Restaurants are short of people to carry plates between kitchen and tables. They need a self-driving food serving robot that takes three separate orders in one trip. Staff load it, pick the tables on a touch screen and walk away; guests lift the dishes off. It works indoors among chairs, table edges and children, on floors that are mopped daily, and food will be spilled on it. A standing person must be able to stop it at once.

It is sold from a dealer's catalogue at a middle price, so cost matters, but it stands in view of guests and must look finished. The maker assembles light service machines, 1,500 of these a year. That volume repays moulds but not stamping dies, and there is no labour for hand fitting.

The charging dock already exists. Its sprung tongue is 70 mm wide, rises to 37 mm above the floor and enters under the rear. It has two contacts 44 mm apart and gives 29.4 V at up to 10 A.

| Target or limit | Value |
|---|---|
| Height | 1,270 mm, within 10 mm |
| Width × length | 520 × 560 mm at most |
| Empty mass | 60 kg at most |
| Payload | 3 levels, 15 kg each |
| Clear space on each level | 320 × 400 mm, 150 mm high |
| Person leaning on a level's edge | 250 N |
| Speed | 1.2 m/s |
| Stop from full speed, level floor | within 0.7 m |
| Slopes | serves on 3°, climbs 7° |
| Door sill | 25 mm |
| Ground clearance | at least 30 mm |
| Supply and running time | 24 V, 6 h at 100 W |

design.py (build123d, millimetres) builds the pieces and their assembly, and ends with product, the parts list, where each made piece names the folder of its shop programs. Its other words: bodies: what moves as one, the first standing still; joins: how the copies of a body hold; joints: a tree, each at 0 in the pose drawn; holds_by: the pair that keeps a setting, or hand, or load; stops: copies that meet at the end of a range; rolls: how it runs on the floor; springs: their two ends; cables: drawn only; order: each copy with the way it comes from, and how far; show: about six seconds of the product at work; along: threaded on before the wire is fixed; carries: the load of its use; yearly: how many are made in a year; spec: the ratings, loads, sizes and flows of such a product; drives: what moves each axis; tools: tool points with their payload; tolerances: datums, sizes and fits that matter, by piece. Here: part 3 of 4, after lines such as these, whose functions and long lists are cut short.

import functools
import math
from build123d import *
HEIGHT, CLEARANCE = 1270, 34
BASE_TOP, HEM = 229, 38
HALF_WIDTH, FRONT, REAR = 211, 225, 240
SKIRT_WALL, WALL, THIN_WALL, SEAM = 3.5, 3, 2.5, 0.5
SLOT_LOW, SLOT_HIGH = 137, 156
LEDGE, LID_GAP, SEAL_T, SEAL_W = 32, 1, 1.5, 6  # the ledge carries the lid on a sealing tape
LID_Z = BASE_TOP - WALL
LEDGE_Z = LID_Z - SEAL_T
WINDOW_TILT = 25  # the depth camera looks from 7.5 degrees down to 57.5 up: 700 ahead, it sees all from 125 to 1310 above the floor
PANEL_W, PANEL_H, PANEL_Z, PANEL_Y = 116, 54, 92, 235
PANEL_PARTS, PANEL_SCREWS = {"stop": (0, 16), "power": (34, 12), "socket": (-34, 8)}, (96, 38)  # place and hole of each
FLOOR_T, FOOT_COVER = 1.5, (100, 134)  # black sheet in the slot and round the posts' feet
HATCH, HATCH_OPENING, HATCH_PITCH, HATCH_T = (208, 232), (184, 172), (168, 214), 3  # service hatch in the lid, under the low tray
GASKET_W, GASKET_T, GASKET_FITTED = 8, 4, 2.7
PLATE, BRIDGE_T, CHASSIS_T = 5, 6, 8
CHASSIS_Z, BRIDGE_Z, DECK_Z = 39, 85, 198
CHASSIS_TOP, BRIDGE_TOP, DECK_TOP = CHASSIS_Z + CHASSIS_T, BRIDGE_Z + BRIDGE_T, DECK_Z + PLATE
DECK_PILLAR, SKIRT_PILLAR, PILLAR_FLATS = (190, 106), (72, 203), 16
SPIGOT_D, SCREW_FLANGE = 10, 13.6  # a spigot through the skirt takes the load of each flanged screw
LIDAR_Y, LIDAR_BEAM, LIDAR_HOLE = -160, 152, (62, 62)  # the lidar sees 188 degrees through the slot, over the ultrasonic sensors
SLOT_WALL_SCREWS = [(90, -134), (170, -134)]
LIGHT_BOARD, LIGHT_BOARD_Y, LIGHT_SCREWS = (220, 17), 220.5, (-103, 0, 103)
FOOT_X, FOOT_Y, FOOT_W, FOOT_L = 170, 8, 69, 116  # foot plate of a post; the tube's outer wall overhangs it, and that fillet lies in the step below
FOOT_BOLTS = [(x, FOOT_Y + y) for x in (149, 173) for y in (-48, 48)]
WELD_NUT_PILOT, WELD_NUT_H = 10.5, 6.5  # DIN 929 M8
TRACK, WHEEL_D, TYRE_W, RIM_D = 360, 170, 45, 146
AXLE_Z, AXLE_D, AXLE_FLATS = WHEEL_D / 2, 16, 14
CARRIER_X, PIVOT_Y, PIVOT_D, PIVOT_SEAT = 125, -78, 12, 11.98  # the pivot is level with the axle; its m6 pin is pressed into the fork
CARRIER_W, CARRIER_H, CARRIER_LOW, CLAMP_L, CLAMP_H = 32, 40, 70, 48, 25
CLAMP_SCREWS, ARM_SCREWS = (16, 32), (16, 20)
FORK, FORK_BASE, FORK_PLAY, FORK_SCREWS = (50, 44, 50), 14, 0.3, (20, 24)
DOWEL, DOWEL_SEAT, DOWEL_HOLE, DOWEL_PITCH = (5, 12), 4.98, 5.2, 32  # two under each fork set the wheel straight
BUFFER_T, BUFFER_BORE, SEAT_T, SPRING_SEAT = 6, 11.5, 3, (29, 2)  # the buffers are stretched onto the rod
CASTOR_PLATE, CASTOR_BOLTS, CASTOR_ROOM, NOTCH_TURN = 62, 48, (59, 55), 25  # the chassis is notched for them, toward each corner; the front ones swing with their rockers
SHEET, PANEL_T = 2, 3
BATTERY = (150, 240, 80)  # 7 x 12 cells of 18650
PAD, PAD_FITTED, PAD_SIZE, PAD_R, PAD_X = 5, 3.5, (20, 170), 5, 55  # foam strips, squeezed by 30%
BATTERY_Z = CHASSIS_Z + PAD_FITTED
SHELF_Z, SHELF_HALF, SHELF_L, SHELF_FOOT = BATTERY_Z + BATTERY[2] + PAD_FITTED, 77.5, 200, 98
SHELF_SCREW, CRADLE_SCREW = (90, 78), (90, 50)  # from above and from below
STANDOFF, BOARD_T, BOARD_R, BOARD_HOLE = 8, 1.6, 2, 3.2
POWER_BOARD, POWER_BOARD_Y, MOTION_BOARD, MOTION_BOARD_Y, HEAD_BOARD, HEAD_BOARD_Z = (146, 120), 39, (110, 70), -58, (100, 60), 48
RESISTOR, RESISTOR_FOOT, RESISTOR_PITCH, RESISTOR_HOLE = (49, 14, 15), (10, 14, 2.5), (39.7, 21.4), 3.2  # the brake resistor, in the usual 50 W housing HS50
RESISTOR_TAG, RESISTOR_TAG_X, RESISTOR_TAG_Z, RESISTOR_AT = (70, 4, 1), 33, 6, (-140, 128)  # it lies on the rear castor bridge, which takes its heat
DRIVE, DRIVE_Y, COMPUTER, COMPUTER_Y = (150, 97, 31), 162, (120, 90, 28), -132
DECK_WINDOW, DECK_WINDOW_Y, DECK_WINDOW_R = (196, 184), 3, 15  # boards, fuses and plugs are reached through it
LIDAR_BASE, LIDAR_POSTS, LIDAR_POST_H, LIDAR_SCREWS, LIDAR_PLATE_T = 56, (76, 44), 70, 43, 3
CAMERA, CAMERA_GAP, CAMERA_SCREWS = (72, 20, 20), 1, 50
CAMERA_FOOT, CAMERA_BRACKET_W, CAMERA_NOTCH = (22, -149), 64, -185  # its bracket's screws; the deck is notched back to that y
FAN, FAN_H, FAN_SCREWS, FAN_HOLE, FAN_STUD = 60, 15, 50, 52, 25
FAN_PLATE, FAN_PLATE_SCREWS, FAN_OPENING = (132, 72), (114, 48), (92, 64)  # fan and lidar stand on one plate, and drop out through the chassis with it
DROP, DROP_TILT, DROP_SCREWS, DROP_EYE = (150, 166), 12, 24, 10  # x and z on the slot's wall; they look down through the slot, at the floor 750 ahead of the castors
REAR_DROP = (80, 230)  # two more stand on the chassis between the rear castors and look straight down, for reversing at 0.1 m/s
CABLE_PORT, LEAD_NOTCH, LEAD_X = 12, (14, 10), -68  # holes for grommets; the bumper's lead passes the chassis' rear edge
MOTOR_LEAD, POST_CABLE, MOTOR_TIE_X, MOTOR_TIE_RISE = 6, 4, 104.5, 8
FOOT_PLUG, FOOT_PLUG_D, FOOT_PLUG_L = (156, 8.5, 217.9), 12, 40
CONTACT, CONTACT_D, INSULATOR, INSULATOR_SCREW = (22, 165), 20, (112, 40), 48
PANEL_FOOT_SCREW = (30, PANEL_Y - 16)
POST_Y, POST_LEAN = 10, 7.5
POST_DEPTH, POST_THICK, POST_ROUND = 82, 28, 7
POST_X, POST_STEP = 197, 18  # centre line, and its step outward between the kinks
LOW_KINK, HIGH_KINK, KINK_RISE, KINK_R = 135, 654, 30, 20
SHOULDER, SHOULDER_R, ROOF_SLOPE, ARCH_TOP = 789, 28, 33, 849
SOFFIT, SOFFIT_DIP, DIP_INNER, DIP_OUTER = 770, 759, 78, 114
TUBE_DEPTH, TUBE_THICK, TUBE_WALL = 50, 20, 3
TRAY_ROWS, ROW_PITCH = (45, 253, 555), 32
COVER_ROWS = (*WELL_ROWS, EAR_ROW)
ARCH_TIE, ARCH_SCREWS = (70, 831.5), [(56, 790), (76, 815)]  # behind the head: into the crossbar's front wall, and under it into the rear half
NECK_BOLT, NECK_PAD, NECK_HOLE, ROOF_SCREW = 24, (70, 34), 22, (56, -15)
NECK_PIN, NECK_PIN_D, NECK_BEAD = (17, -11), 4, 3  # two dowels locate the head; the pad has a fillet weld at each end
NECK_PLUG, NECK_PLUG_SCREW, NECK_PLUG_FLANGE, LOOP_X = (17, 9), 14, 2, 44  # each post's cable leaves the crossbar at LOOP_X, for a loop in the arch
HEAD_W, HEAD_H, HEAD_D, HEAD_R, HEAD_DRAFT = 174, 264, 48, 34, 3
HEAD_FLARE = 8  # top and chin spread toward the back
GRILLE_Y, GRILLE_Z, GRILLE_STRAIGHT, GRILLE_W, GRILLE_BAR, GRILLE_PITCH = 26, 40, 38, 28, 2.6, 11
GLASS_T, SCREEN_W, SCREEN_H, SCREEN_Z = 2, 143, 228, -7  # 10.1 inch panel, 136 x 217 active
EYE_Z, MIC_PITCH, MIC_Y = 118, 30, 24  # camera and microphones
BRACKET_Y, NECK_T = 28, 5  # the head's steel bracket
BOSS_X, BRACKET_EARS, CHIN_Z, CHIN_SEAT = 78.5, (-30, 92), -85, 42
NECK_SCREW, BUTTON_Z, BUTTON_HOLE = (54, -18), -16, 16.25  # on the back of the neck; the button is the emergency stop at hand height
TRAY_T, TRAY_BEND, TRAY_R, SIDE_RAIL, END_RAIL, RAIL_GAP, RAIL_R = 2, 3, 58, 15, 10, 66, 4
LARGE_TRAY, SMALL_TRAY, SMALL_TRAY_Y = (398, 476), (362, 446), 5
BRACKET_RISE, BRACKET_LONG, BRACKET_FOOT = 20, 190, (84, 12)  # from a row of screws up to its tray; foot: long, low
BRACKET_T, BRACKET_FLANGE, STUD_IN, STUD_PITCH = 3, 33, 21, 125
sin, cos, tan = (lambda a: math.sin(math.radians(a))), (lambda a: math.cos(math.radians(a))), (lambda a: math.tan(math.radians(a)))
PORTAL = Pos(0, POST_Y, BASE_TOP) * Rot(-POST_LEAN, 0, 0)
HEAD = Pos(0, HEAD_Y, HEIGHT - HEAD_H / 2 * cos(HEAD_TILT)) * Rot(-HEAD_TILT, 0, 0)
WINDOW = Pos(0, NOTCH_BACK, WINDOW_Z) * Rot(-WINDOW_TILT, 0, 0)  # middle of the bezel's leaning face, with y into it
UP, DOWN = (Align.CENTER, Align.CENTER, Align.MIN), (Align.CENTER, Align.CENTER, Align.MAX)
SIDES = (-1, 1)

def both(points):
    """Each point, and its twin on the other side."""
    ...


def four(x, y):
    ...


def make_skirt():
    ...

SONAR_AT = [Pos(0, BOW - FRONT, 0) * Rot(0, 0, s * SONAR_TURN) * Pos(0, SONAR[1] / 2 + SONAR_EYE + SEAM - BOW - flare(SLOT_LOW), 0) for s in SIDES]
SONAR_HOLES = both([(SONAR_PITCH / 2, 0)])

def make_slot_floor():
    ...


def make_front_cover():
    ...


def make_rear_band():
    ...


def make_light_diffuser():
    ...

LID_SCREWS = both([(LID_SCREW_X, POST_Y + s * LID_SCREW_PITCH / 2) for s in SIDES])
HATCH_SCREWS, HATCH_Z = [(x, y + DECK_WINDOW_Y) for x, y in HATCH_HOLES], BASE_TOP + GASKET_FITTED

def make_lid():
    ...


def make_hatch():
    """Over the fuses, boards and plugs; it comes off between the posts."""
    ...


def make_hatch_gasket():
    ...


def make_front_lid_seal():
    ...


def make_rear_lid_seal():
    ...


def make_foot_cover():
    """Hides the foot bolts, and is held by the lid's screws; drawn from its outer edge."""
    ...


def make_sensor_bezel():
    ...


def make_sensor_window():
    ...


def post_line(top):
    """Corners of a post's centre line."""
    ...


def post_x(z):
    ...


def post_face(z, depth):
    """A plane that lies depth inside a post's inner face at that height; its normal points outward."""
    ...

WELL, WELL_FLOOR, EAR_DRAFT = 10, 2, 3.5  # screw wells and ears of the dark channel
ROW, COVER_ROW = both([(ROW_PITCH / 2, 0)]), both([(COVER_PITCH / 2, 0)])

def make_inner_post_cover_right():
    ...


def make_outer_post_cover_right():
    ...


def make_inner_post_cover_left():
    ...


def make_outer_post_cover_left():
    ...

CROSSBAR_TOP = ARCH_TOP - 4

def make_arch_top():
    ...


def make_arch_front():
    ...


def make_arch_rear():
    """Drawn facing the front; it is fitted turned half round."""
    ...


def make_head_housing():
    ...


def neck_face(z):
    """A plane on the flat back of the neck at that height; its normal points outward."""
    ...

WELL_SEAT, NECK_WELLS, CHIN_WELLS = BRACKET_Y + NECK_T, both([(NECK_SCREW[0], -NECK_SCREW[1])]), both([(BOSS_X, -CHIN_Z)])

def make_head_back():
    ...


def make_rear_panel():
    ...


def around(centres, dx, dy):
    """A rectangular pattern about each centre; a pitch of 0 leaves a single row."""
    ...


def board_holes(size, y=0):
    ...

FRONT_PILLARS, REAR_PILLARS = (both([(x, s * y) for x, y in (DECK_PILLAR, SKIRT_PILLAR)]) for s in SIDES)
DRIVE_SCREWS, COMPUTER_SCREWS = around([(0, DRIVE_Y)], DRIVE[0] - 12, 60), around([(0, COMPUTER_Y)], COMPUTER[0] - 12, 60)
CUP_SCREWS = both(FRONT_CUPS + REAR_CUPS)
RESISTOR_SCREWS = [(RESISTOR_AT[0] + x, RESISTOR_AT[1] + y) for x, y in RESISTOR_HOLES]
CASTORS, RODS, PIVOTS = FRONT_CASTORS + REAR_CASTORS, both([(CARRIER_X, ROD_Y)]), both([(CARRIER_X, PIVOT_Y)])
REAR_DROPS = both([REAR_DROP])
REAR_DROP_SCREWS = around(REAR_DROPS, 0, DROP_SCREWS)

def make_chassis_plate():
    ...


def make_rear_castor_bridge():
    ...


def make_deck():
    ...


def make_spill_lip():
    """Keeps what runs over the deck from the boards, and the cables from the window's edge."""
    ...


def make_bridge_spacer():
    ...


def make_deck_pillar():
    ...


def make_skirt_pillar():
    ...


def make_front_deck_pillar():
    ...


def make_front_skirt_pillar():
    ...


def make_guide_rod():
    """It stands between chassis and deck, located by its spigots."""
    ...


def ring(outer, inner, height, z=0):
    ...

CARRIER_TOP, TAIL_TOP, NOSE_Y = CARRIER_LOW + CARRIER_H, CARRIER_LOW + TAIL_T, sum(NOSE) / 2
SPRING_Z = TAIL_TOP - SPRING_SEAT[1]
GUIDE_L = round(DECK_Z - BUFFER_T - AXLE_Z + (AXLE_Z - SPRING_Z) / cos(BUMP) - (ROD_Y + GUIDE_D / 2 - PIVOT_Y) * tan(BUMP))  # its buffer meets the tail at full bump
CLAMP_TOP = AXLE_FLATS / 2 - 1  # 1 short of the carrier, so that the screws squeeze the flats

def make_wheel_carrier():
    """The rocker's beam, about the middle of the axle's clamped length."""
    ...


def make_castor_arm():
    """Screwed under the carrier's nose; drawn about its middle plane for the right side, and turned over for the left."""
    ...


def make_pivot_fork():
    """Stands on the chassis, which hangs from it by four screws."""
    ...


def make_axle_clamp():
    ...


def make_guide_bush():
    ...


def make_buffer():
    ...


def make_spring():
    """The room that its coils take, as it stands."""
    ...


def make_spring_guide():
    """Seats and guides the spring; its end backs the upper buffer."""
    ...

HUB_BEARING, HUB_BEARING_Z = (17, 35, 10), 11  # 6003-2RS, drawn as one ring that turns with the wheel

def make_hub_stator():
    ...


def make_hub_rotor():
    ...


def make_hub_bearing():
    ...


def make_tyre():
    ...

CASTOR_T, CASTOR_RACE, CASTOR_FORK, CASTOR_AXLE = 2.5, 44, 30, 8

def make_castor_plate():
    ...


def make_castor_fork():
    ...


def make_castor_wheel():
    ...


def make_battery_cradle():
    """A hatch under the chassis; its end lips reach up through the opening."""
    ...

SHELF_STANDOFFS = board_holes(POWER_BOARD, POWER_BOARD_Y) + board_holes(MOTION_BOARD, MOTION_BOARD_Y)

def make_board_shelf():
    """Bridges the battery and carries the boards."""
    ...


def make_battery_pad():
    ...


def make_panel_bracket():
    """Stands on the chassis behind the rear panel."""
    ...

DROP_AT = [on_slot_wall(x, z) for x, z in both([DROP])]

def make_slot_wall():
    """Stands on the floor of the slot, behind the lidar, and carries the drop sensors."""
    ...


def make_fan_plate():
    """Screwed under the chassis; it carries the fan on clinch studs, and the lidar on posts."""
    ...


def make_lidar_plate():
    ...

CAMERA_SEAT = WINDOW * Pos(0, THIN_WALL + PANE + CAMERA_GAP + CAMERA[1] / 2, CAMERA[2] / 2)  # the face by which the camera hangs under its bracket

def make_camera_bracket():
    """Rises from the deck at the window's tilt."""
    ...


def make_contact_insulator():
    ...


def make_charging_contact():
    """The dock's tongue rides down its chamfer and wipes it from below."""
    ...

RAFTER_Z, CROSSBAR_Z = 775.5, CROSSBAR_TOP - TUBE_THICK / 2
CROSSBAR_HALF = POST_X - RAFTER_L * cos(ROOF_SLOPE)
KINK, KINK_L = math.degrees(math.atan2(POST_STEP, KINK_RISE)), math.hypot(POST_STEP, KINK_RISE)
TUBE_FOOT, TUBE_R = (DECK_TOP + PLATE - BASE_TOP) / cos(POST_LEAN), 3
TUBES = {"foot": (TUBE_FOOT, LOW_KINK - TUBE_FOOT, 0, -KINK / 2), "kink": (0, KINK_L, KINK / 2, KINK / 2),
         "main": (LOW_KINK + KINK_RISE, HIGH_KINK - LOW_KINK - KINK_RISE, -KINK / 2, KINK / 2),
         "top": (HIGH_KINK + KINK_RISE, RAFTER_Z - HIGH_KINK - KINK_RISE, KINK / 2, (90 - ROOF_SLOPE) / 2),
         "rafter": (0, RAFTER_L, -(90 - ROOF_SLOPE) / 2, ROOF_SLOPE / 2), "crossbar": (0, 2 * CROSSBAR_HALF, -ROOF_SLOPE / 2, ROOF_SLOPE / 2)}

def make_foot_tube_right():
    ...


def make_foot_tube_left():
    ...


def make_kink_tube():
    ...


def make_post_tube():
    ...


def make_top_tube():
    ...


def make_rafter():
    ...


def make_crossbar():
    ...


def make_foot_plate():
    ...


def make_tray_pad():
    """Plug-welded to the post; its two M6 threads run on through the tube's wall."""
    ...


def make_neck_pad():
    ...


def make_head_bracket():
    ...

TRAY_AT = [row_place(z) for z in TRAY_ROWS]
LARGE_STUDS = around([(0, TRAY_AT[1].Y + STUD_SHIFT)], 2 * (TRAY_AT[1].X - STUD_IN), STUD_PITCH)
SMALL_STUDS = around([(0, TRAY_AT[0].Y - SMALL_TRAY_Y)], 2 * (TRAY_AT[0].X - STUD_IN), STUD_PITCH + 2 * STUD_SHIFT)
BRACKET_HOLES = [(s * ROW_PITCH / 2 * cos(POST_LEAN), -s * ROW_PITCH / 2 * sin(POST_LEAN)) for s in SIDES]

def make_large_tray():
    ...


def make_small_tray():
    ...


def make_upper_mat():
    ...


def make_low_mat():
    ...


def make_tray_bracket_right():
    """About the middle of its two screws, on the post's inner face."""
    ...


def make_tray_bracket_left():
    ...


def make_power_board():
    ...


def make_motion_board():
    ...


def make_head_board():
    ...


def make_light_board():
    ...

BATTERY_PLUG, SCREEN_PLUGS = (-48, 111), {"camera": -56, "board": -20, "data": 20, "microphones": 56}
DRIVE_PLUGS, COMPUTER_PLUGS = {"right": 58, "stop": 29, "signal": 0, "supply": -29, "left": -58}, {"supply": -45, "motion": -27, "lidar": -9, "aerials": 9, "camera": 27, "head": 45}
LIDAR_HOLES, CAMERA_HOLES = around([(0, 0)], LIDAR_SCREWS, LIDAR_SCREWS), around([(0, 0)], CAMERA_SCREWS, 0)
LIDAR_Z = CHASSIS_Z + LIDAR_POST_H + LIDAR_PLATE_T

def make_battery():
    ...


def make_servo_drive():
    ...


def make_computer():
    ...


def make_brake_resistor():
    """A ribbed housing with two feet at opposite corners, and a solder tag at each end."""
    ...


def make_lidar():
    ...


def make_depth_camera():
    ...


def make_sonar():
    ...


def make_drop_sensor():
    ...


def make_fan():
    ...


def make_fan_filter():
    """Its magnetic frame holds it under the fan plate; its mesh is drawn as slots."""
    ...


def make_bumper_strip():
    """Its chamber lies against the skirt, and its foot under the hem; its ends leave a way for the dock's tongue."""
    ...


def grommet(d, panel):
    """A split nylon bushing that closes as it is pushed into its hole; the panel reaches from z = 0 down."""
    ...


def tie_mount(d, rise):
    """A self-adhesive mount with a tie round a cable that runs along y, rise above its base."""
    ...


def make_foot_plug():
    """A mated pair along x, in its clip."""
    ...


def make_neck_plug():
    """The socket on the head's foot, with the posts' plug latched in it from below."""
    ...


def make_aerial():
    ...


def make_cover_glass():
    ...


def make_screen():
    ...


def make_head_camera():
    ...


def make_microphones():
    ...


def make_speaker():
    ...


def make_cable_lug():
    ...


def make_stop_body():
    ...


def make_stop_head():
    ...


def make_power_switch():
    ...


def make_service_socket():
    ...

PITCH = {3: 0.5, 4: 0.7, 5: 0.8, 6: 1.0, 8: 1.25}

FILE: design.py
HEADS = {"ISO4762": {4: (7, 4), 6: (10, 6), 8: (13, 8)}, "ISO7380": {4: (7.6, 2.2), 5: (9.5, 2.75), 6: (10.5, 3.3), 8: (14, 4.4)}, "ISO7380-2": {6: (10.5, 3.3)},
         "ISO7045": {3: (5.6, 2.4), 4: (8, 3.1)}, "TAPPING": {2.9: (5.5, 2.4)}}


@functools.cache
def screw(name):
    """By its catalogue name; the head bears on z = 0."""
    standard, size = name.split()
    d, length = map(float, size.lstrip("M").split("x"))
    head, high = HEADS[standard][d]
    with BuildPart() as part:
        Cylinder(head / 2, high, align=UP)
        fillet(part.edges().group_by(Axis.Z)[-1], high * (0.1 if standard == "ISO4762" else 0.7))
        if standard == "ISO7380-2":
            Cylinder(SCREW_FLANGE / 2, 1.2, align=UP)
        Cylinder(d / 2, length, align=DOWN)
        chamfer(part.edges().group_by(Axis.Z)[0], 0.12 * d)
        with BuildSketch(Plane.XY.offset(high)):
            if standard.startswith(("ISO4762", "ISO7380")):
                RegularPolygon(d * (0.4 if standard == "ISO4762" else 0.31), 6, major_radius=False)
            else:
                Rectangle(d, d / 4)
                Rectangle(d / 4, d)
        extrude(amount=-high / 2, mode=Mode.SUBTRACT)
    return part.part


def nut(d, flats, high):
    with BuildPart() as part:
        with BuildSketch():
            RegularPolygon(flats / 2, 6, major_radius=False)
            Circle(d / 2, mode=Mode.SUBTRACT)
        extrude(amount=high)
    return part.part


def make_weld_nut():
    with BuildPart() as part:
        add(nut(8, 14, WELD_NUT_H))
        add(ring(WELD_NUT_PILOT, 8, 0.9, -0.9))
    return part.part


def clinch_stud(d, length):
    with BuildPart() as stud:
        Cylinder(d / 2, length, align=UP)
        chamfer(stud.edges().group_by(Axis.Z)[-1], 0.12 * d)
    return stud.part


def dowel(d, length):
    with BuildPart() as pin:
        Cylinder(d / 2, length, align=UP)
        chamfer(pin.edges().filter_by(GeomType.CIRCLE), 0.1 * d)
    return pin.part


def make_lidar_post():
    return nut(4, 7, LIDAR_POST_H)


# ================================================================ Places
FLIP, OVER, HALF_TURN = Rot(180, 0, 0), Rot(0, 180, 0), Rot(0, 0, 180)
TO_REAR, TO_FRONT = Rot(-90, 0, 0), Rot(90, 0, 0)  # the piece's z then points that way
BOARD_Z, HEAD_BOARD_Y = SHELF_Z + STANDOFF, BRACKET_Y + STANDOFF
THIN_NUT = 3
LUG_Z = CHASSIS_TOP + PLATE + THIN_NUT  # between two nuts, so that no plastic lies in the current's joint
TRAY_Z = [at.Z + BRACKET_RISE for at in TRAY_AT]


def down(points, z):
    return [Pos(x, y, z) for x, y in points]


def upward(points, z):
    return [Pos(x, y, z) * FLIP for x, y in points]


def on_head(points, y, turn=TO_REAR):
    return [HEAD * Pos(x, y, z) * turn for x, z in points]


def both_posts(place):
    """A place on the right post, and the same turned half round to the left one."""
    return [PORTAL * HALF_TURN * place, PORTAL * place]


CASTOR_AT = [Pos(x, y, BRIDGE_Z) * Rot(0, 0, -90) for x, y in CASTORS]
WHEEL_AT = [Pos(s * TRACK / 2, 0, AXLE_Z) * Rot(0, -s * 90, 0) for s in SIDES]
CARRIER_AT = [Pos(s * CARRIER_X, 0, AXLE_Z) for s in SIDES]
PIVOT_AT = [Pos(x, y, AXLE_Z) * Rot(0, 90, 0) for x, y in PIVOTS]  # z along the pin
FAN_STUDS, LIDAR_FEET = around([(0, LIDAR_Y)], FAN_SCREWS, FAN_SCREWS), around([(0, LIDAR_Y)], *LIDAR_POSTS)
ON_PANEL = {name: Pos(x, PANEL_Y + THIN_WALL, PANEL_Z) * TO_REAR for name, (x, _) in PANEL_PARTS.items()}
ON_NECK = HEAD * neck_face(BUTTON_Z).location
STOP_AT = {"rear": ON_PANEL["stop"], "neck": ON_NECK}
NECK_FOOT = PORTAL * Pos(0, 0, CROSSBAR_TOP + PLATE + NECK_T)  # top of the head bracket's foot
STUDS = [(x, y + dy, z) for studs, dy, z in zip((SMALL_STUDS, LARGE_STUDS, LARGE_STUDS), (SMALL_TRAY_Y, 0, 0), TRAY_Z) for x, y in studs]
INNER_SIDE = HEAD_W / 2 + GRILLE_Y * tan(HEAD_DRAFT) - THIN_WALL
INNER_TOP = HEAD_H / 2 + MIC_Y * tan(HEAD_FLARE) - THIN_WALL
KINK_AT = [Pos(POST_X, 0, LOW_KINK) * Rot(0, KINK, 0), Pos(POST_X + POST_STEP, 0, HIGH_KINK) * Rot(0, -KINK, 0) * HALF_TURN]

# Screws by their job: catalogue name and places. The thread lock is a dry precoat. The tray brackets' screws pass the posts' ABS covers, so they lock by a nylon patch, with no adhesive.
SCREWS = {
    "Deck screw, thread lock": ("ISO7380 M8x20", down(four(*DECK_PILLAR), DECK_TOP)),
    "Foot bolt, thread lock": ("ISO4762 M8x16", down(both(FOOT_BOLTS), DECK_TOP + PLATE)),
    "Rod screw, thread lock": ("ISO7380-2 M6x16", upward(RODS, CHASSIS_Z) + down(RODS, DECK_TOP)),
    "Clamp screw, thread lock": ("ISO4762 M6x40", upward(around(both([(CARRIER_X, 0)]), *CLAMP_SCREWS), AXLE_Z + CLAMP_TOP - CLAMP_H)),
    "Arm screw, thread lock": ("ISO4762 M6x25", down(around(both([(CARRIER_X, NOSE_Y)]), *ARM_SCREWS), CARRIER_TOP)),
    "Fork screw, thread lock": ("ISO7380 M6x20", upward(around(PIVOTS, *FORK_SCREWS), CHASSIS_Z)),
    "Castor screw, thread lock": ("ISO7380 M6x10", upward(around(CASTORS, CASTOR_BOLTS, CASTOR_BOLTS), BRIDGE_Z - CASTOR_T)),
    "Skirt screw": ("ISO7380-2 M6x12", down(four(*SKIRT_PILLAR), SLOT_LOW)),
    "Neck screw, thread lock": ("ISO7380 M5x14", [PORTAL * at for at in upward(both([(NECK_BOLT, 0)]), CROSSBAR_TOP - TUBE_WALL)]),
    "Shelf screw, thread lock": ("ISO7380 M5x8", down(four(*SHELF_SCREW), CHASSIS_TOP + SHEET)),
    "Cradle screw, thread lock": ("ISO7380 M5x8", upward(four(*CRADLE_SCREW), CHASSIS_Z - SHEET)),
    "Bracket screw, nylon patch": ("ISO7380 M6x10", [Pos(s * (at.X - BRACKET_T), at.Y + y, at.Z + z) * Rot(0, -s * 90, 0) for s in SIDES for at in TRAY_AT for y, z in BRACKET_HOLES]),
    "Cover screw": ("ISO7045 M4x8", down(CUP_SCREWS, DECK_TOP + THIN_WALL)),
    "Lid screw": ("ISO7380 M4x35", down(LID_SCREWS, BASE_TOP + FLOOR_T)),
    "Hatch screw": ("ISO7380 M4x35", down(HATCH_SCREWS, HATCH_Z + HATCH_T)),
    "Unit screw, thread lock": ("ISO7045 M4x10", down(DRIVE_SCREWS + COMPUTER_SCREWS, DECK_TOP)),
    "Resistor screw, thread lock": ("ISO7045 M3x8", down(RESISTOR_SCREWS, BRIDGE_TOP + RESISTOR_FOOT[2])),
    "Insulator screw": ("ISO7045 M4x10", down(both([(INSULATOR_SCREW, CONTACT[1])]), CHASSIS_TOP + PLATE)),
    "Panel bracket screw, thread lock": ("ISO7045 M4x8", down(both([PANEL_FOOT_SCREW]), CHASSIS_TOP + PANEL_T)),
    "Arch top screw": ("ISO7045 M3x8", [PORTAL * at for at in down(both([ROOF_SCREW]), ARCH_TOP)]),
    "Arch screw": ("ISO7045 M4x10", [PORTAL * Pos(x, TUBE_DEPTH / 2 - THIN_WALL, z) * TO_FRONT for x, z in both(ARCH_SCREWS)]),
    "Arch tie screw": ("ISO7045 M4x6", [PORTAL * Pos(x, -TUBE_DEPTH / 2 - THIN_WALL, z) * TO_FRONT for x, z in both([ARCH_TIE])]),
    "Head back screw": ("ISO7045 M4x8", on_head(both([NECK_SCREW]), WELL_SEAT + THIN_WALL)),
    "Fan plate screw, thread lock": ("ISO7380 M5x8", upward(around([(0, LIDAR_Y)], *FAN_PLATE_SCREWS), CHASSIS_Z - SHEET)),
    "Lidar post screw, thread lock": ("ISO7380 M4x10", upward(LIDAR_FEET, CHASSIS_Z - SHEET) + down(LIDAR_FEET, LIDAR_Z)),
    "Camera bracket screw, thread lock": ("ISO7045 M4x6", down(both([CAMERA_FOOT]), DECK_TOP + SHEET)),
    "Board screw": ("ISO7045 M3x6", down(SHELF_STANDOFFS, BOARD_Z + BOARD_T) + on_head(board_holes(HEAD_BOARD, HEAD_BOARD_Z), HEAD_BOARD_Y + BOARD_T)),
    "Panel screw": ("ISO7045 M3x6", [Pos(x, PANEL_Y + THIN_WALL, z) * TO_REAR for x, z in around([(0, PANEL_Z)], *PANEL_SCREWS)]),
    "Drop sensor screw": ("ISO7045 M3x6", [at * Pos(s * DROP_SCREWS / 2, 0, 2) for at in DROP_AT for s in SIDES]),
    "Rear drop sensor screw": ("ISO7045 M3x6", down(REAR_DROP_SCREWS, CHASSIS_TOP + 2)),
    "Slot wall screw": ("ISO7045 M3x10", upward(both(SLOT_WALL_SCREWS), SLOT_LOW - SKIRT_WALL)),
    "Neck plug screw": ("ISO7045 M3x6", [NECK_FOOT * at for at in down(both([(NECK_PLUG_SCREW, 0)]), NECK_PLUG_FLANGE)]),
    "Lidar screw": ("ISO7045 M3x10", upward(around([(0, LIDAR_Y)], LIDAR_SCREWS, LIDAR_SCREWS), LIDAR_Z - LIDAR_PLATE_T)),
    "Camera screw": ("ISO7045 M3x8", [CAMERA_SEAT * at for at in down(CAMERA_HOLES, SHEET)]),
    "Ultrasonic sensor screw": ("ISO7045 M3x10", [place * at for place in SONAR_AT for at in upward(SONAR_HOLES, SLOT_LOW - SKIRT_WALL)]),
    "Post cover screw": ("TAPPING 2.9x9.5", [PORTAL * Pos(s * (post_x(z) - POST_THICK / 2 + WELL), y, z) * Rot(0, -s * 90, 0) for s in SIDES for z in COVER_ROWS for y, _ in COVER_ROW]),
    "Head screw": ("TAPPING 2.9x13", on_head(both([(BOSS_X, z) for z in BRACKET_EARS]), BRACKET_Y + NECK_T)),
    "Chin screw": ("TAPPING 2.9x9.5", on_head(both([(BOSS_X, CHIN_Z)]), CHIN_SEAT)),
    "Light board screw": ("TAPPING 2.9x9.5", down([(x, LIGHT_BOARD_Y) for x in LIGHT_SCREWS], SLOT_LOW + BOARD_T)),
}


def screws(job):
    name, places = SCREWS[job]
    return [at * screw(name) for at in places]


def copies(piece, places):
    return [at * piece for at in places]


if __name__ == "__main__":
    assembly = Compound(children=[
        Pos(0, 0, CHASSIS_Z) * make_chassis_plate(),  # Chassis plate-1
        *copies(make_bridge_spacer(), down(REAR_PILLARS, CHASSIS_TOP)),  # Bridge spacer
        Pos(0, 0, BRIDGE_Z) * make_rear_castor_bridge(),  # Rear castor bridge-1
        *copies(make_deck_pillar(), down(REAR_PILLARS[:2], BRIDGE_TOP)),  # Deck pillar
        *copies(make_skirt_pillar(), down(REAR_PILLARS[2:], BRIDGE_TOP)),  # Skirt pillar
        *copies(make_front_deck_pillar(), down(FRONT_PILLARS[:2], CHASSIS_TOP)),  # Front deck pillar
        *copies(make_front_skirt_pillar(), down(FRONT_PILLARS[2:], CHASSIS_TOP)),  # Front skirt pillar
        Pos(0, 0, DECK_Z) * make_deck(),  # Deck-1
        *copies(make_weld_nut(), upward(both(FOOT_BOLTS), DECK_Z)),  # Weld nut
        Pos(0, DECK_WINDOW_Y, DECK_TOP) * make_spill_lip(),  # Spill lip-1
        *copies(tie_mount(MOTOR_LEAD, MOTOR_TIE_RISE), upward(both([(MOTOR_TIE_X, 0)]), DECK_Z)),  # Motor lead tie
        *copies(make_castor_plate(), CASTOR_AT),  # Castor plate
        *copies(make_castor_fork(), CASTOR_AT),  # Castor fork
        *copies(make_castor_wheel(), CASTOR_AT),  # Castor wheel
        *copies(make_guide_rod(), down(RODS, CHASSIS_TOP)),  # Guide rod
        *copies(make_wheel_carrier(), CARRIER_AT),  # Wheel carrier
        *copies(make_axle_clamp(), CARRIER_AT),  # Axle clamp
        *copies(make_castor_arm(), [Pos(s * CARRIER_X, 0, BRIDGE_Z + BRIDGE_T / 2) * turn for s, turn in zip(SIDES, (OVER, Rot()))]),  # Castor arm
        *copies(make_pivot_fork(), down(PIVOTS, CHASSIS_TOP)),  # Pivot fork
        *copies(dowel(*DOWEL), down(around(PIVOTS, 0, DOWEL_PITCH), CHASSIS_TOP - DOWEL[0])),  # Fork dowel
        *copies(dowel(PIVOT_D, FORK[0]), [at * Pos(0, 0, -FORK[0] / 2) for at in PIVOT_AT]),  # Pivot pin
        *copies(make_guide_bush(), [at * turn * Pos(0, 0, CARRIER_W / 2) for at in PIVOT_AT for turn in (FLIP, Rot())]),  # Guide bush
        *copies(make_buffer(), down(RODS, DECK_Z - GUIDE_L - BUFFER_T) + down(RODS, CHASSIS_TOP)),  # Buffer
        *copies(make_spring(), down(RODS, SPRING_Z)),  # Suspension spring
        *copies(make_spring_guide(), upward(RODS, DECK_Z)),  # Spring guide
        *copies(make_hub_stator(), WHEEL_AT),  # Hub motor stator
        *copies(make_hub_rotor(), WHEEL_AT),  # Hub motor rotor
        *copies(make_hub_bearing(), [at * turn * Pos(0, 0, HUB_BEARING_Z) for at in WHEEL_AT for turn in (Rot(), FLIP)]),  # Hub motor bearing
        *copies(make_tyre(), WHEEL_AT),  # Tyre
        Pos(0, 0, CHASSIS_Z - SHEET) * make_battery_cradle(),  # Battery cradle-1
        *copies(make_battery_pad(), down(both([(PAD_X, 0)]), CHASSIS_Z) + down(both([(PAD_X, 0)]), SHELF_Z - PAD)),  # Battery pad
        Pos(0, 0, BATTERY_Z) * make_battery(),  # Battery-1
        Pos(0, 0, CHASSIS_TOP) * make_board_shelf(),  # Board shelf-1
        *copies(ring(4.2, 3, STANDOFF), down(SHELF_STANDOFFS, SHELF_Z) + on_head(board_holes(HEAD_BOARD, HEAD_BOARD_Z), BRACKET_Y)),  # Standoff
        Pos(0, POWER_BOARD_Y, BOARD_Z) * make_power_board(),  # Power board-1
        Pos(0, MOTION_BOARD_Y, BOARD_Z) * make_motion_board(),  # Motion board-1
        Pos(*RESISTOR_AT, BRIDGE_TOP) * make_brake_resistor(),  # Brake resistor-1
        Pos(0, DRIVE_Y, DECK_Z) * OVER * make_servo_drive(),  # Servo drive-1
        Pos(0, COMPUTER_Y, DECK_Z) * OVER * make_computer(),  # Computer-1
        Pos(0, LIDAR_Y, CHASSIS_Z - SHEET) * make_fan_plate(),  # Fan plate-1
        *copies(make_lidar_post(), down(LIDAR_FEET, CHASSIS_Z)),  # Lidar post
        Pos(0, LIDAR_Y, LIDAR_Z - LIDAR_PLATE_T) * make_lidar_plate(),  # Lidar plate-1
        Pos(0, LIDAR_Y, LIDAR_Z) * make_lidar(),  # Lidar-1
        Pos() * make_camera_bracket(),  # Camera bracket-1
        CAMERA_SEAT * OVER * make_depth_camera(),  # Depth camera-1
        *copies(make_sonar(), [Pos(0, 0, SLOT_LOW) * at for at in SONAR_AT]),  # Ultrasonic sensor
        *copies(make_drop_sensor(), DROP_AT),  # Drop sensor
        *copies(make_drop_sensor(), [at * Rot(0, 0, 90) for at in down(REAR_DROPS, CHASSIS_TOP)]),  # Rear drop sensor
        Pos(0, LIDAR_Y, CHASSIS_Z) * make_fan(),  # Fan-1
        *copies(clinch_stud(4, FAN_STUD), down(FAN_STUDS, CHASSIS_Z - SHEET)),  # Fan stud
        *copies(nut(4, 7, 5), down(FAN_STUDS, CHASSIS_Z + FAN_H)),  # Fan nut
        Pos() * make_bumper_strip(),  # Bumper strip-1
        Pos(0, LIDAR_Y, CHASSIS_Z - SHEET) * FLIP * make_fan_filter(),  # Fan filter-1
        Pos(0, CONTACT[1], CHASSIS_TOP) * make_contact_insulator(),  # Contact insulator-1
        *copies(make_charging_contact(), down(both([CONTACT]), CHASSIS_TOP)),  # Charging contact
        *copies(nut(6, 10, THIN_NUT), down(both([CONTACT]), LUG_Z - THIN_NUT)),  # Contact nut
        *copies(make_cable_lug(), [at * HALF_TURN for at in down(both([CONTACT]), LUG_Z)]),  # Cable lug
        *copies(nut(6, 10, 7), down(both([CONTACT]), LUG_Z + 1)),  # Lug lock nut
        Pos() * make_skirt(),  # Skirt-1
        Pos(0, 0, SLOT_LOW) * make_slot_floor(),  # Slot floor-1
        Pos() * make_slot_wall(),  # Slot wall-1
        Pos() * make_front_cover(),  # Front cover-1
        Pos() * make_sensor_bezel(),  # Sensor bezel-1
        WINDOW * Pos(0, THIN_WALL, THIN_WALL * tan(WINDOW_TILT)) * TO_REAR * make_sensor_window(),  # Sensor window-1
        Pos() * make_rear_band(),  # Rear band-1
        Pos(0, 0, SLOT_LOW) * make_light_diffuser(),  # Light diffuser-1
        Pos(0, LIGHT_BOARD_Y, SLOT_LOW) * make_light_board(),  # Light board-1
        *copies(make_front_lid_seal(), [Pos(0, 0, LEDGE_Z + SEAL_T / 2) * turn for turn in (OVER, Rot())]),  # Front lid seal
        Pos(0, 0, LEDGE_Z + SEAL_T / 2) * make_rear_lid_seal(),  # Rear lid seal-1
        Pos() * make_lid(),  # Lid-1
        Pos(0, DECK_WINDOW_Y, HATCH_Z - GASKET_T) * make_hatch_gasket(),  # Hatch gasket-1
        Pos(0, DECK_WINDOW_Y, HATCH_Z) * make_hatch(),  # Hatch-1
        *copies(make_aerial(), upward(both([(120, -150)]), LID_Z)),  # Aerial
        Pos(0, 0, CHASSIS_TOP) * make_panel_bracket(),  # Panel bracket-1
        Pos() * make_rear_panel(),  # Rear panel-1
        *copies(make_stop_body(), STOP_AT.values()),  # Emergency stop body
        *copies(make_stop_head(), STOP_AT.values()),  # Emergency stop button
        *copies(ring(20, 16, 4), [at * Pos(0, 0, -THIN_WALL) * FLIP for at in STOP_AT.values()]),  # Emergency stop nut
        ON_PANEL["power"] * make_power_switch(),  # Power switch-1
        ON_PANEL["power"] * Pos(0, 0, -THIN_WALL) * FLIP * nut(12, 14, 3),  # Power switch nut-1
        ON_PANEL["socket"] * make_service_socket(),  # Charging socket-1
        ON_PANEL["socket"] * Pos(0, 0, -THIN_WALL) * FLIP * nut(8, 11, 2),  # Charging socket nut-1
        *copies(make_foot_plate(), [Pos(s * FOOT_X, FOOT_Y, DECK_TOP) * Rot(0, 0, 90 - s * 90) for s in SIDES]),  # Foot plate
        both_posts(Pos(POST_X, 0, TUBE_FOOT))[0] * make_foot_tube_left(),  # Foot tube left-1
        both_posts(Pos(POST_X, 0, TUBE_FOOT))[1] * make_foot_tube_right(),  # Foot tube right-1
        *copies(grommet(CABLE_PORT, TUBE_WALL), both_posts(Pos(POST_X - TUBE_THICK / 2, 0, TUBE_FOOT + CABLE_PORT) * Rot(0, -90, 0)) + both_posts(Pos(LOOP_X, 0, CROSSBAR_TOP - TUBE_THICK) * FLIP)),  # Post grommet
        PORTAL * Pos(0, 0, CROSSBAR_TOP - TUBE_THICK) * FLIP * grommet(NECK_HOLE, TUBE_WALL),  # Neck grommet-1
        *copies(make_kink_tube(), [at for place in KINK_AT for at in both_posts(place)]),  # Kink tube
        *copies(make_post_tube(), both_posts(Pos(POST_X + POST_STEP, 0, TUBES["main"][0]))),  # Post tube
        *copies(make_top_tube(), both_posts(Pos(POST_X, 0, TUBES["top"][0]))),  # Top tube
        *copies(make_rafter(), both_posts(Pos(POST_X, 0, RAFTER_Z) * Rot(0, ROOF_SLOPE - 90, 0))),  # Rafter
        PORTAL * Pos(CROSSBAR_HALF, 0, CROSSBAR_Z) * Rot(0, -90, 0) * make_crossbar(),  # Crossbar-1
        PORTAL * Pos(0, 0, CROSSBAR_TOP) * make_neck_pad(),  # Neck pad-1
        *copies(make_tray_pad(), [both_posts(post_face(z, 0).location)[k] for k in (0, 1) for z in TRAY_ROWS]),  # Tray pad
        *copies(make_foot_plug(), down(both([FOOT_PLUG[:2]]), DECK_TOP + PLATE)),  # Foot plug
        PORTAL * make_inner_post_cover_left(),  # Inner post cover left-1
        PORTAL * make_inner_post_cover_right(),  # Inner post cover right-1
        PORTAL * make_outer_post_cover_left(),  # Outer post cover left-1
        PORTAL * make_outer_post_cover_right(),  # Outer post cover right-1
        *copies(make_foot_cover(), [Pos(s * (HALF_WIDTH - THIN_WALL), POST_Y, BASE_TOP) * Rot(0, 0, 90 - s * 90) for s in SIDES]),  # Foot cover
        PORTAL * make_arch_front(),  # Arch front-1
        PORTAL * HALF_TURN * make_arch_rear(),  # Arch rear-1
        *copies(ring(5, 4, 8, -8), [PORTAL * Pos(x, TUBE_DEPTH / 2, z) * TO_FRONT for x, z in both(ARCH_SCREWS)]),  # Insert
        PORTAL * make_arch_top(),  # Arch top-1
        HEAD * make_head_housing(),  # Head housing-1
        HEAD * Pos(0, GLASS_T, 0) * TO_FRONT * make_cover_glass(),  # Cover glass-1
        HEAD * Pos(0, GLASS_T + 5, SCREEN_Z) * TO_FRONT * make_screen(),  # Screen-1
        HEAD * Pos(0, GLASS_T + THIN_WALL, EYE_Z) * TO_REAR * make_head_camera(),  # Head camera-1
        HEAD * Pos(0, MIC_Y, INNER_TOP) * Rot(180 + HEAD_FLARE, 0, 0) * make_microphones(),  # Microphone array-1
        *copies(make_speaker(), [HEAD * Pos(s * INNER_SIDE, GRILLE_Y, GRILLE_Z) * Rot(0, 0, s * (90 - HEAD_DRAFT)) * TO_REAR for s in SIDES]),  # Speaker
        HEAD * make_head_bracket(),  # Head bracket-1
        *copies(dowel(NECK_PIN_D, 10), [NECK_FOOT * at for at in down(both([NECK_PIN]), -9)]),  # Neck pin
        NECK_FOOT * make_neck_plug(),  # Neck plug-1
        HEAD * Pos(0, HEAD_BOARD_Y, HEAD_BOARD_Z) * TO_REAR * make_head_board(),  # Head board-1
        HEAD * make_head_back(),  # Head back-1
        *copies(make_tray_bracket_left(), [Pos(-at.X, at.Y, at.Z) for at in TRAY_AT]),  # Tray bracket left
        *copies(make_tray_bracket_right(), [Pos(at) for at in TRAY_AT]),  # Tray bracket right
        Pos(0, SMALL_TRAY_Y, TRAY_Z[0]) * make_small_tray(),  # Small tray-1
        *copies(make_large_tray(), [Pos(0, 0, z) for z in TRAY_Z[1:]]),  # Large tray
        *copies(clinch_stud(5, 12), [Pos(x, y, z + TRAY_T) * FLIP for x, y, z in STUDS]),  # Tray stud
        *copies(nut(5, 8, 6.2), [Pos(x, y, z - BRACKET_T) * FLIP for x, y, z in STUDS]),  # Tray nut
        Pos(0, SMALL_TRAY_Y, TRAY_Z[0]) * make_low_mat(),  # Low mat-1
        *copies(make_upper_mat(), [Pos(0, 0, z) for z in TRAY_Z[1:]]),  # Upper mat
        *screws("Deck screw, thread lock"),  # Deck screw, thread lock
        *screws("Foot bolt, thread lock"),  # Foot bolt, thread lock
        *screws("Rod screw, thread lock"),  # Rod screw, thread lock
        *screws("Clamp screw, thread lock"),  # Clamp screw, thread lock
        *screws("Arm screw, thread lock"),  # Arm screw, thread lock
        *screws("Fork screw, thread lock"),  # Fork screw, thread lock
        *screws("Castor screw, thread lock"),  # Castor screw, thread lock
        *screws("Skirt screw"),  # Skirt screw
        *screws("Neck screw, thread lock"),  # Neck screw, thread lock
        *screws("Shelf screw, thread lock"),  # Shelf screw, thread lock
        *screws("Cradle screw, thread lock"),  # Cradle screw, thread lock
        *screws("Bracket screw, nylon patch"),  # Bracket screw, nylon patch
        *screws("Cover screw"),  # Cover screw
        *screws("Lid screw"),  # Lid screw
        *screws("Hatch screw"),  # Hatch screw
        *screws("Unit screw, thread lock"),  # Unit screw, thread lock
        *screws("Resistor screw, thread lock"),  # Resistor screw, thread lock
        *screws("Insulator screw"),  # Insulator screw
        *screws("Panel bracket screw, thread lock"),  # Panel bracket screw, thread lock
        *screws("Arch top screw"),  # Arch top screw
        *screws("Arch screw"),  # Arch screw
        *screws("Arch tie screw"),  # Arch tie screw
        *screws("Head back screw"),  # Head back screw
        *screws("Fan plate screw, thread lock"),  # Fan plate screw, thread lock
        *screws("Lidar post screw, thread lock"),  # Lidar post screw, thread lock
        *screws("Camera bracket screw, thread lock"),  # Camera bracket screw, thread lock
        *screws("Board screw"),  # Board screw
        *screws("Panel screw"),  # Panel screw
        *screws("Drop sensor screw"),  # Drop sensor screw
        *screws("Rear drop sensor screw"),  # Rear drop sensor screw
        *screws("Slot wall screw"),  # Slot wall screw
        *screws("Neck plug screw"),  # Neck plug screw
        *screws("Lidar screw"),  # Lidar screw
        *screws("Camera screw"),  # Camera screw
        *screws("Ultrasonic sensor screw"),  # Ultrasonic sensor screw
        *screws("Post cover screw"),  # Post cover screw
        *screws("Head screw"),  # Head screw
        *screws("Chin screw"),  # Chin screw
        *screws("Light board screw"),  # Light board screw
    ])


# ================================================================ Product
def named(piece, *numbers):
    return [f"{piece}-{n}" for n in numbers]


def span(piece, first, last):
    return named(piece, *range(first, last + 1))


def put(names, way=(0, 0, 1), travel=250):
    return {"put": [names] if isinstance(names, str) else names, "from": list(way), "travel": travel}


def drive_in(job, first=1, last=None, travel=80):
    """A step for screws that share one direction."""
    places = SCREWS[job][1]
    return put(span(job, first, last or len(places)), Plane(places[first - 1]).z_dir, travel)


def group(name, first, *steps):
    return {"group": name, "steps": [{"put": [first]}, *steps]}


def made(material, finish, **more):
    return {"material": material, "finish": finish, **more}


def bought(name, material, finish, grams, threads=()):
    return {"bought": name, "material": material, "finish": finish, "grams": grams, **({"threads": list(threads)} if threads else {})}


def tapped(points, d, depth=7):
    return [{"male": False, "d": d, "pitch": PITCH[d], "from": [x, y, 0], "to": [x, y, depth]} for x, y in points]


def thread(male, d, pitch, start, end):
    return [{"male": male, "d": d, "pitch": pitch, "from": [0, 0, start], "to": [0, 0, end]}]


def lead(d, *corners, finish="black rubber", start="frame"):
    """A cable through its corners, each rounded; its first run lies on the body start."""
    points = [Vector(p) for p in corners]
    ways = [(b - a).normalized() for a, b in zip(points, points[1:])]
    through = [(points[0], ways[0])]
    for k, (at, into, out) in enumerate(zip(points[1:], ways, ways[1:]), 1):
        room = min((at - through[-1][0]).length - 1, (points[k + 1] - at).length * (0.48 if k < len(ways) - 1 else 0.95))
        back = min(max(3.6 * d * tan(into.get_angle(out) / 2), 1.5 * d), room)
        through += [(at - into * back, into), (at + out * back, out)]
    through.append((points[-1], ways[-1]))
    return {"d": d, "finish": finish, "through": [[start if k < 2 else "frame", [round(v, 1) for v in at], [round(v, 3) for v in way]] for k, (at, way) in enumerate(through)]}

def pair(*corners, d=1.3, apart=(1, 1, 1)):
    """A red and a black wire side by side."""
    return [lead(d, *(Vector(p) + Vector(apart) * s / 2 for p in corners), finish=colour) for s, colour in zip(SIDES, ("black rubber", "red rubber"))]


# Plugs on the boards, about each board's middle; on one board, leads that would do harm if swapped differ in series, pin count or gender
POWER_PLUGS = {"brake": (-78, 53), "drive": (-56, 50), "battery": (-20, 50), "dock": (22, 53), "socket": (53, 53.5), "switch": (64, 26), "light": (63, 16),
               "computer": (-56, -54), "head": (-39, -55), "stop": (-21, -55), "drive stop": (-5, -55), "motion": (16, -55), "fan": (40, -55)}
MOTION_PLUGS = {"power": (0, 29), "drive": (28, 29), "computer": (-27, 29), "sonar left": (-36, -29), "drop left": (-18, -29), "bumper": (0, -29), "drop right": (18, -29), "sonar right": (36, -29),
                "rear drop left": (-49, 0), "rear drop right": (49, 0)}
HEAD_PLUGS = {"supply": (-28, 24), "stop": (0, 23), "screen": (27, 23), "speaker left": (-32, -23), "speaker right": (32, -23)}
LIGHT_PLUG = (60, -4)


def at_power(name, z):
    """From a plug of the power board straight up to z."""
    x, y = POWER_PLUGS[name]
    return (x, y + POWER_BOARD_Y, BOARD_Z + BOARD_T), (x, y + POWER_BOARD_Y, z)


def at_motion(name, z):
    x, y = MOTION_PLUGS[name]
    return (x, y + MOTION_BOARD_Y, BOARD_Z + BOARD_T), (x, y + MOTION_BOARD_Y, z)


def in_head(*points):
    return [(HEAD * Pos(p)).position for p in points]


def at_head(name, y):
    x, z = HEAD_PLUGS[name]
    return in_head((x, HEAD_BOARD_Y + BOARD_T, HEAD_BOARD_Z - z), (x, y, HEAD_BOARD_Z - z))


def to_drive(name, y):
    return (DRIVE_PLUGS[name], y, DECK_Z - 18), (DRIVE_PLUGS[name], DRIVE_Y - DRIVE[1] / 2 - 8, DECK_Z - 18)


def to_computer(name, y):
    return (COMPUTER_PLUGS[name], y, DECK_Z - 16), (COMPUTER_PLUGS[name], COMPUTER_Y + COMPUTER[1] / 2 + 8, DECK_Z - 16)


def to_resistor(s, z):
    """From z straight down onto one of the brake resistor's tags."""
    x, y = RESISTOR_AT[0] + s * RESISTOR_TAG_X, RESISTOR_AT[1]
    return (x, y, z), (x, y, BRIDGE_TOP + RESISTOR_TAG_Z)


def to_screen(name, y):
    return in_head((SCREEN_PLUGS[name], y, SCREEN_Z), (SCREEN_PLUGS[name], GLASS_T + 8, SCREEN_Z))


def at_foot_plug(s, end):
    return s * (FOOT_PLUG[0] + end * FOOT_PLUG_L / 2), *FOOT_PLUG[1:]


def up_post(s):
    """From the plug at a post's foot through its steel core to the plug in the neck; its loop in the arch lets that plug be drawn 180 out, to the head."""
    under, low = CROSSBAR_TOP - 2 * TUBE_THICK - 6, SOFFIT + 5
    way = [(POST_X, 0, TUBE_FOOT + CABLE_PORT - 2), *((x, 0, z) for x, z in post_line(RAFTER_Z)[1:]), (CROSSBAR_HALF, 0, CROSSBAR_Z), (LOOP_X, 0, CROSSBAR_Z + 4),
           (LOOP_X, 0, under), (LOOP_X, -24, low), (2 * LOOP_X, -24, low), (2 * LOOP_X, 22, low), (10, 22, low), (4, 0, under), (4, 0, CROSSBAR_TOP + PLATE - 3)]
    return at_foot_plug(s, 1), *((PORTAL * Pos(s * x, y, z)).position for x, y, z in way)


def from_neck(s):
    """Out of the front of the neck's socket."""
    return [(NECK_FOOT * Pos(s * x, y, 5)).position for x, y in ((4, -NECK_PLUG[1] / 2), (8, -34))]


def from_sonar(k):
    x, y, _ = SONAR_AT[k].position
    return (x, y, SLOT_LOW), (x, y, 126), (x * 0.9, -106, 126), (x * 0.9, -106, 160)


def service_loop(s, low):
    """Beside the lidar's posts; it lets the fan plate down by 130, to be unplugged below the chassis."""
    return (s * 60, LIDAR_Y - 30, 120), (s * 60, LIDAR_Y - 30, low), (s * 60, LIDAR_Y + 22, low), (s * 60, LIDAR_Y + 22, 118), (s * 86, -108, 118), (s * 86, -108, 160)


def from_rear(x, z):
    """Over the rear bridge and up behind the battery."""
    return (x, 138, z), (x, 138, 160)


# Supply: 25.2 V 30 Ah pack (29.4 V charged), 30 A fuse on the power board.
#   Drive rail, 24 V 25 A: pack > fuse > relay K1 > relay K4, bridged by relay K5 and a precharge resistor > servo drive > two hub motors (three phases, Hall sensors and encoder in one cable each).
#     The motion board arms the stop circuit. Its channels A and B each run through one NC contact of the rear stop and one of the neck's stop; A holds K1, and B holds K4 and K5, so either alone cuts the rail.
#     Both also go to the servo drive's quick-stop inputs. If either opens, or the motion board resets, or the power switch or the 5 A fuse opens, the drive brakes by itself, and 1.5 s later K1 and K4 drop.
#     The drive's logic is fed through diodes from the logic rail and, by a 1 A fuse, from the drive rail, so it lives until then.
#     Every stop follows the drive's ramp of 1.2 m/s2: 1 s and 0.6 m from full speed, at 3 N m a wheel empty and 5.3 fully laden, which asks a friction of 0.27.
#     On a slope of over 3 degrees, which the inertial unit reports, speed and ramp are halved.
#     While stopped, the drive shorts the windings, which holds the robot to a creep on a ramp.
#     With both rails dead (switched off, pack cut out, 30 A fuse blown), relay K6 drops and lays the brake resistor across the drive rail: the laden robot then stops in about 0.9 m, and runs down 7 degrees at no more than 0.7 m/s.
#     It can still be pushed slowly; there is no parking brake.
#     The motion board reads both channels, the drive rail and the rail between the relays at each start and stop, and so finds a bridged channel or a welded contact.
#   Logic rail, 24 V 3 A: 5 A fuse > relay K3, closed by the power switch; it feeds the stop circuit.
#     12 V 3 A from U2: computer (lidar, depth camera and aerials hang on it), head board, light board, fan.
#     5 V 1 A from U3: motion board (inertial unit, CAN to the servo drive, two ultrasonic sensors, four drop sensors, bumper strip with its end resistor).
#     5 V 2 A on the head board: screen (with its camera and microphones) and amplifier (two speakers).
#   Charge, 29.4 V 10 A: floor contacts > 15 A fuse > relay K2, closed once docked > ideal diode > pack, so the contacts are dead off the dock; the rear socket takes a 3 A charger through a diode.
# The posts' cables are drawn into the coated frame on a wire, with their crimped contacts bare, and get their plugs' housings afterwards. The left one carries 12 V and both stop channels, the right one USB.
# Cables of several cores are drawn as one strand, without their plugs on the boards
CABLES = [
    # 2.5 mm2, silicone; the loop behind the pack lets it down through the chassis, to be unplugged there
    *pair(*at_power("battery", 162), (-66, 140, 160), (-66, 176, 150), (-66, 176, 104), (-40, 136, 104), (-40, 140, 154), (*BATTERY_PLUG, 156), (*BATTERY_PLUG, BATTERY_Z + BATTERY[2] + 5), d=3.6, apart=(3.8, 0, 0)),
    *pair(*at_power("drive", 160), *to_drive("supply", 78), d=3.6, apart=(3.8, 0, 0)),
    *(lead(3.6, *(Vector(p) + (2.5 * s, 0, 0) for p in at_power("brake", z)), *to_resistor(s, z), finish=colour) for s, z, colour in zip(SIDES, (168, 172), ("red rubber", "black rubber"))),
    *(lead(MOTOR_LEAD, (s * (CARRIER_X - CARRIER_W / 2 + 4), 0, AXLE_Z), (s * 88, 0, AXLE_Z), (s * 88, -60, 130), *((s * MOTOR_TIE_X, y, DECK_Z - MOTOR_TIE_RISE) for y in (-48, 28)), *to_drive(side, 62), start=f"{side} carrier")
      for s, side in zip(SIDES, ("left", "right"))),
    *(lead(3.5, (s * CONTACT[0], CONTACT[1] + 22, LUG_Z + 3), (s * CONTACT[0], 200, LUG_Z + 3), (12 + 4 * s, 190, 100), *from_rear(12 + 4 * s, 100), *(Vector(p) + (2 * s, 0, 0) for p in at_power("dock", 160)[::-1]),
           finish=colour) for s, colour in zip(SIDES, ("black rubber", "red rubber"))),
    lead(4, (0, PANEL_Y + THIN_WALL - 33, PANEL_Z), (0, 184, PANEL_Z + 8), (50, 165, 110), *from_rear(50, 110), *at_power("stop", 171)[::-1], finish="yellow rubber"),
    lead(3, (PANEL_PARTS["power"][0], PANEL_Y + THIN_WALL - 23, PANEL_Z), (34, 194, PANEL_Z + 3), (62, 170, 102), *from_rear(62, 102), *at_power("switch", 160)[::-1]),
    lead(3, (PANEL_PARTS["socket"][0], PANEL_Y + THIN_WALL - 15, PANEL_Z), (-34, 196, PANEL_Z + 3), (-20, 170, 118), (40, 160, 118), *from_rear(40, 118), *at_power("socket", 160)[::-1]),
    lead(2.5, (LIGHT_PLUG[0], LIGHT_BOARD_Y + LIGHT_PLUG[1], SLOT_LOW + BOARD_T), (LIGHT_PLUG[0], LIGHT_BOARD_Y + LIGHT_PLUG[1], 156), (72, 110, 160), *at_power("light", 166)[::-1]),
    lead(3, *at_power("motion", 168), *at_motion("power", 168)[::-1], finish="grey rubber"),
    lead(3, *at_motion("drive", DECK_Z - 18), *to_drive("signal", 60), finish="grey rubber"),
    lead(4, *at_power("drive stop", DECK_Z - 18), *to_drive("stop", 60), finish="yellow rubber"),
    lead(3.5, *at_power("computer", 176), *to_computer("supply", -45)),
    lead(3, *at_motion("computer", DECK_Z - 16), to_computer("motion", 0)[1], finish="grey rubber"),
    lead(3.5, (LIDAR_BASE / 2 + 4, LIDAR_Y, LIDAR_Z + 8), (60, LIDAR_Y, LIDAR_Z + 8), *service_loop(1, 56)[:-1], (90, -104, 172), (70, -50, 172), *to_computer("lidar", -50)),
    lead(3.5, *((CAMERA_SEAT * Pos(CAMERA[0] / 2 + x, 0, -CAMERA[2] / 2)).position for x in (4, 20)), (50, -150, DECK_TOP + 10), (27, -100, DECK_TOP + 10), (27, -46, DECK_TOP + 10), *to_computer("camera", -46)),
    *(lead(1.5, (s * 100, -150, LID_Z - 1), (s * 80, -140, 212), (9 + 2 * s, -80, 208), (9 + 2 * s, -58, 208), (9 + 2 * s, -58, DECK_Z - 16), (9 + 2 * s, COMPUTER_Y + COMPUTER[1] / 2 + 8, DECK_Z - 16)) for s in SIDES),
    *(lead(2.5, *from_sonar(k), *at_motion(f"sonar {side}", 160)[::-1], finish="grey rubber") for k, side in enumerate(("left", "right"))),
    *(lead(2.5, *((at * Pos(0, 0, z)).position for z in (10, 26)), (s * 60, -80, 166), *at_motion(f"drop {side}", 166)[::-1], finish="grey rubber") for at, s, side in zip(DROP_AT, SIDES, ("left", "right"))),
    *(lead(2.5, *((s * x, y, z) for x, y, z in ((*REAR_DROP, CHASSIS_TOP + 10), (*REAR_DROP, 68), (56, 212, 68), (54, 140, 68), (81, 118, 68), (81, -72, 68), (81, -72, 150))),
           *at_motion(f"rear drop {side}", 150)[::-1], finish="grey rubber") for s, side in zip(SIDES, ("left", "right"))),
    lead(2.5, (LEAD_X, REAR + 11, CLEARANCE + 2), (LEAD_X, REAR + 1, CLEARANCE + 2), (LEAD_X, REAR + 1, 58), (-50, 190, 58), (-50, 140, 58), (-81, 118, 60), (-81, -106, 60), (-76, -106, 164), (-20, -108, 164), *at_motion("bumper", 164)[::-1]),
    *pair((-FAN / 2, LIDAR_Y, CHASSIS_TOP + 5), (-50, LIDAR_Y, CHASSIS_TOP + 5), (-50, LIDAR_Y, 120), *service_loop(-1, 56), (-70, -36, 162), *at_power("fan", 162)[::-1]),
    lead(POST_CABLE, *at_power("head", FOOT_PLUG[2]), (-96, *FOOT_PLUG[1:]), at_foot_plug(-1, -1), finish="red rubber"),
    lead(POST_CABLE, *to_computer("head", -30)[::-1], (60, *FOOT_PLUG[1:]), at_foot_plug(1, -1), finish="blue rubber"),
    *(lead(POST_CABLE, *up_post(s), finish=colour) for s, colour in zip(SIDES, ("red rubber", "blue rubber"))),
    lead(POST_CABLE, *from_neck(-1), *in_head((-26, 62, 0)), *at_head("supply", 62)[::-1], finish="red rubber"),
    lead(POST_CABLE, *from_neck(1), *to_screen("data", 58), finish="blue rubber"),
    lead(3, *at_head("screen", 54), *in_head((14, 54, 4)), *to_screen("board", 46), finish="grey rubber"),
    *(wire for s, side in zip(SIDES, ("left", "right")) for wire in pair(*at_head(f"speaker {side}", 54), *in_head((s * 62, 54, 60), (s * 62, 38, GRILLE_Z), (s * (INNER_SIDE - 10.4), 38, GRILLE_Z)))),
    lead(4, *at_head("stop", 58), *((ON_NECK * Pos(0, 0, z)).position for z in (-50, -33)), finish="yellow rubber"),
    lead(2.5, *in_head((-8, GLASS_T + THIN_WALL + 5, EYE_Z), (-8, 19, EYE_Z), (-56, 19, 80)), *to_screen("camera", 19)),
    lead(2.5, *in_head((40, MIC_Y - 2, INNER_TOP - 3.3), (42, 19, 112), (56, 19, 80)), *to_screen("microphones", 19)),
]

STEEL, BLACK, METAL_LOOK, WHITE, RED = "mild steel S235", "black paint", "#6f6d6b paint", "white plastic", "#d0281e rubber"
HUB_MOTOR = "hub servo motor 6.5 inch, 24 V 200 W, 6 N m rated, 16 N m peak, Hall sensors and 4096-pulse encoder"
CASTOR_NAME = "swivel castor, top plate 62 x 62, 63 x 24 polyurethane, 60 kg"
STOP, SWITCH = "emergency stop switch for a 16 mm hole, 30 mm mushroom, twist release, 2 NC, 24 V 3 A", "latching push switch for a 12 mm hole, 36 V 2 A"
SOCKET, TAPE = "DC panel socket 5.5 x 2.1, 5 A", "closed-cell foam sealing tape 6 x 1.5, adhesive on both faces"
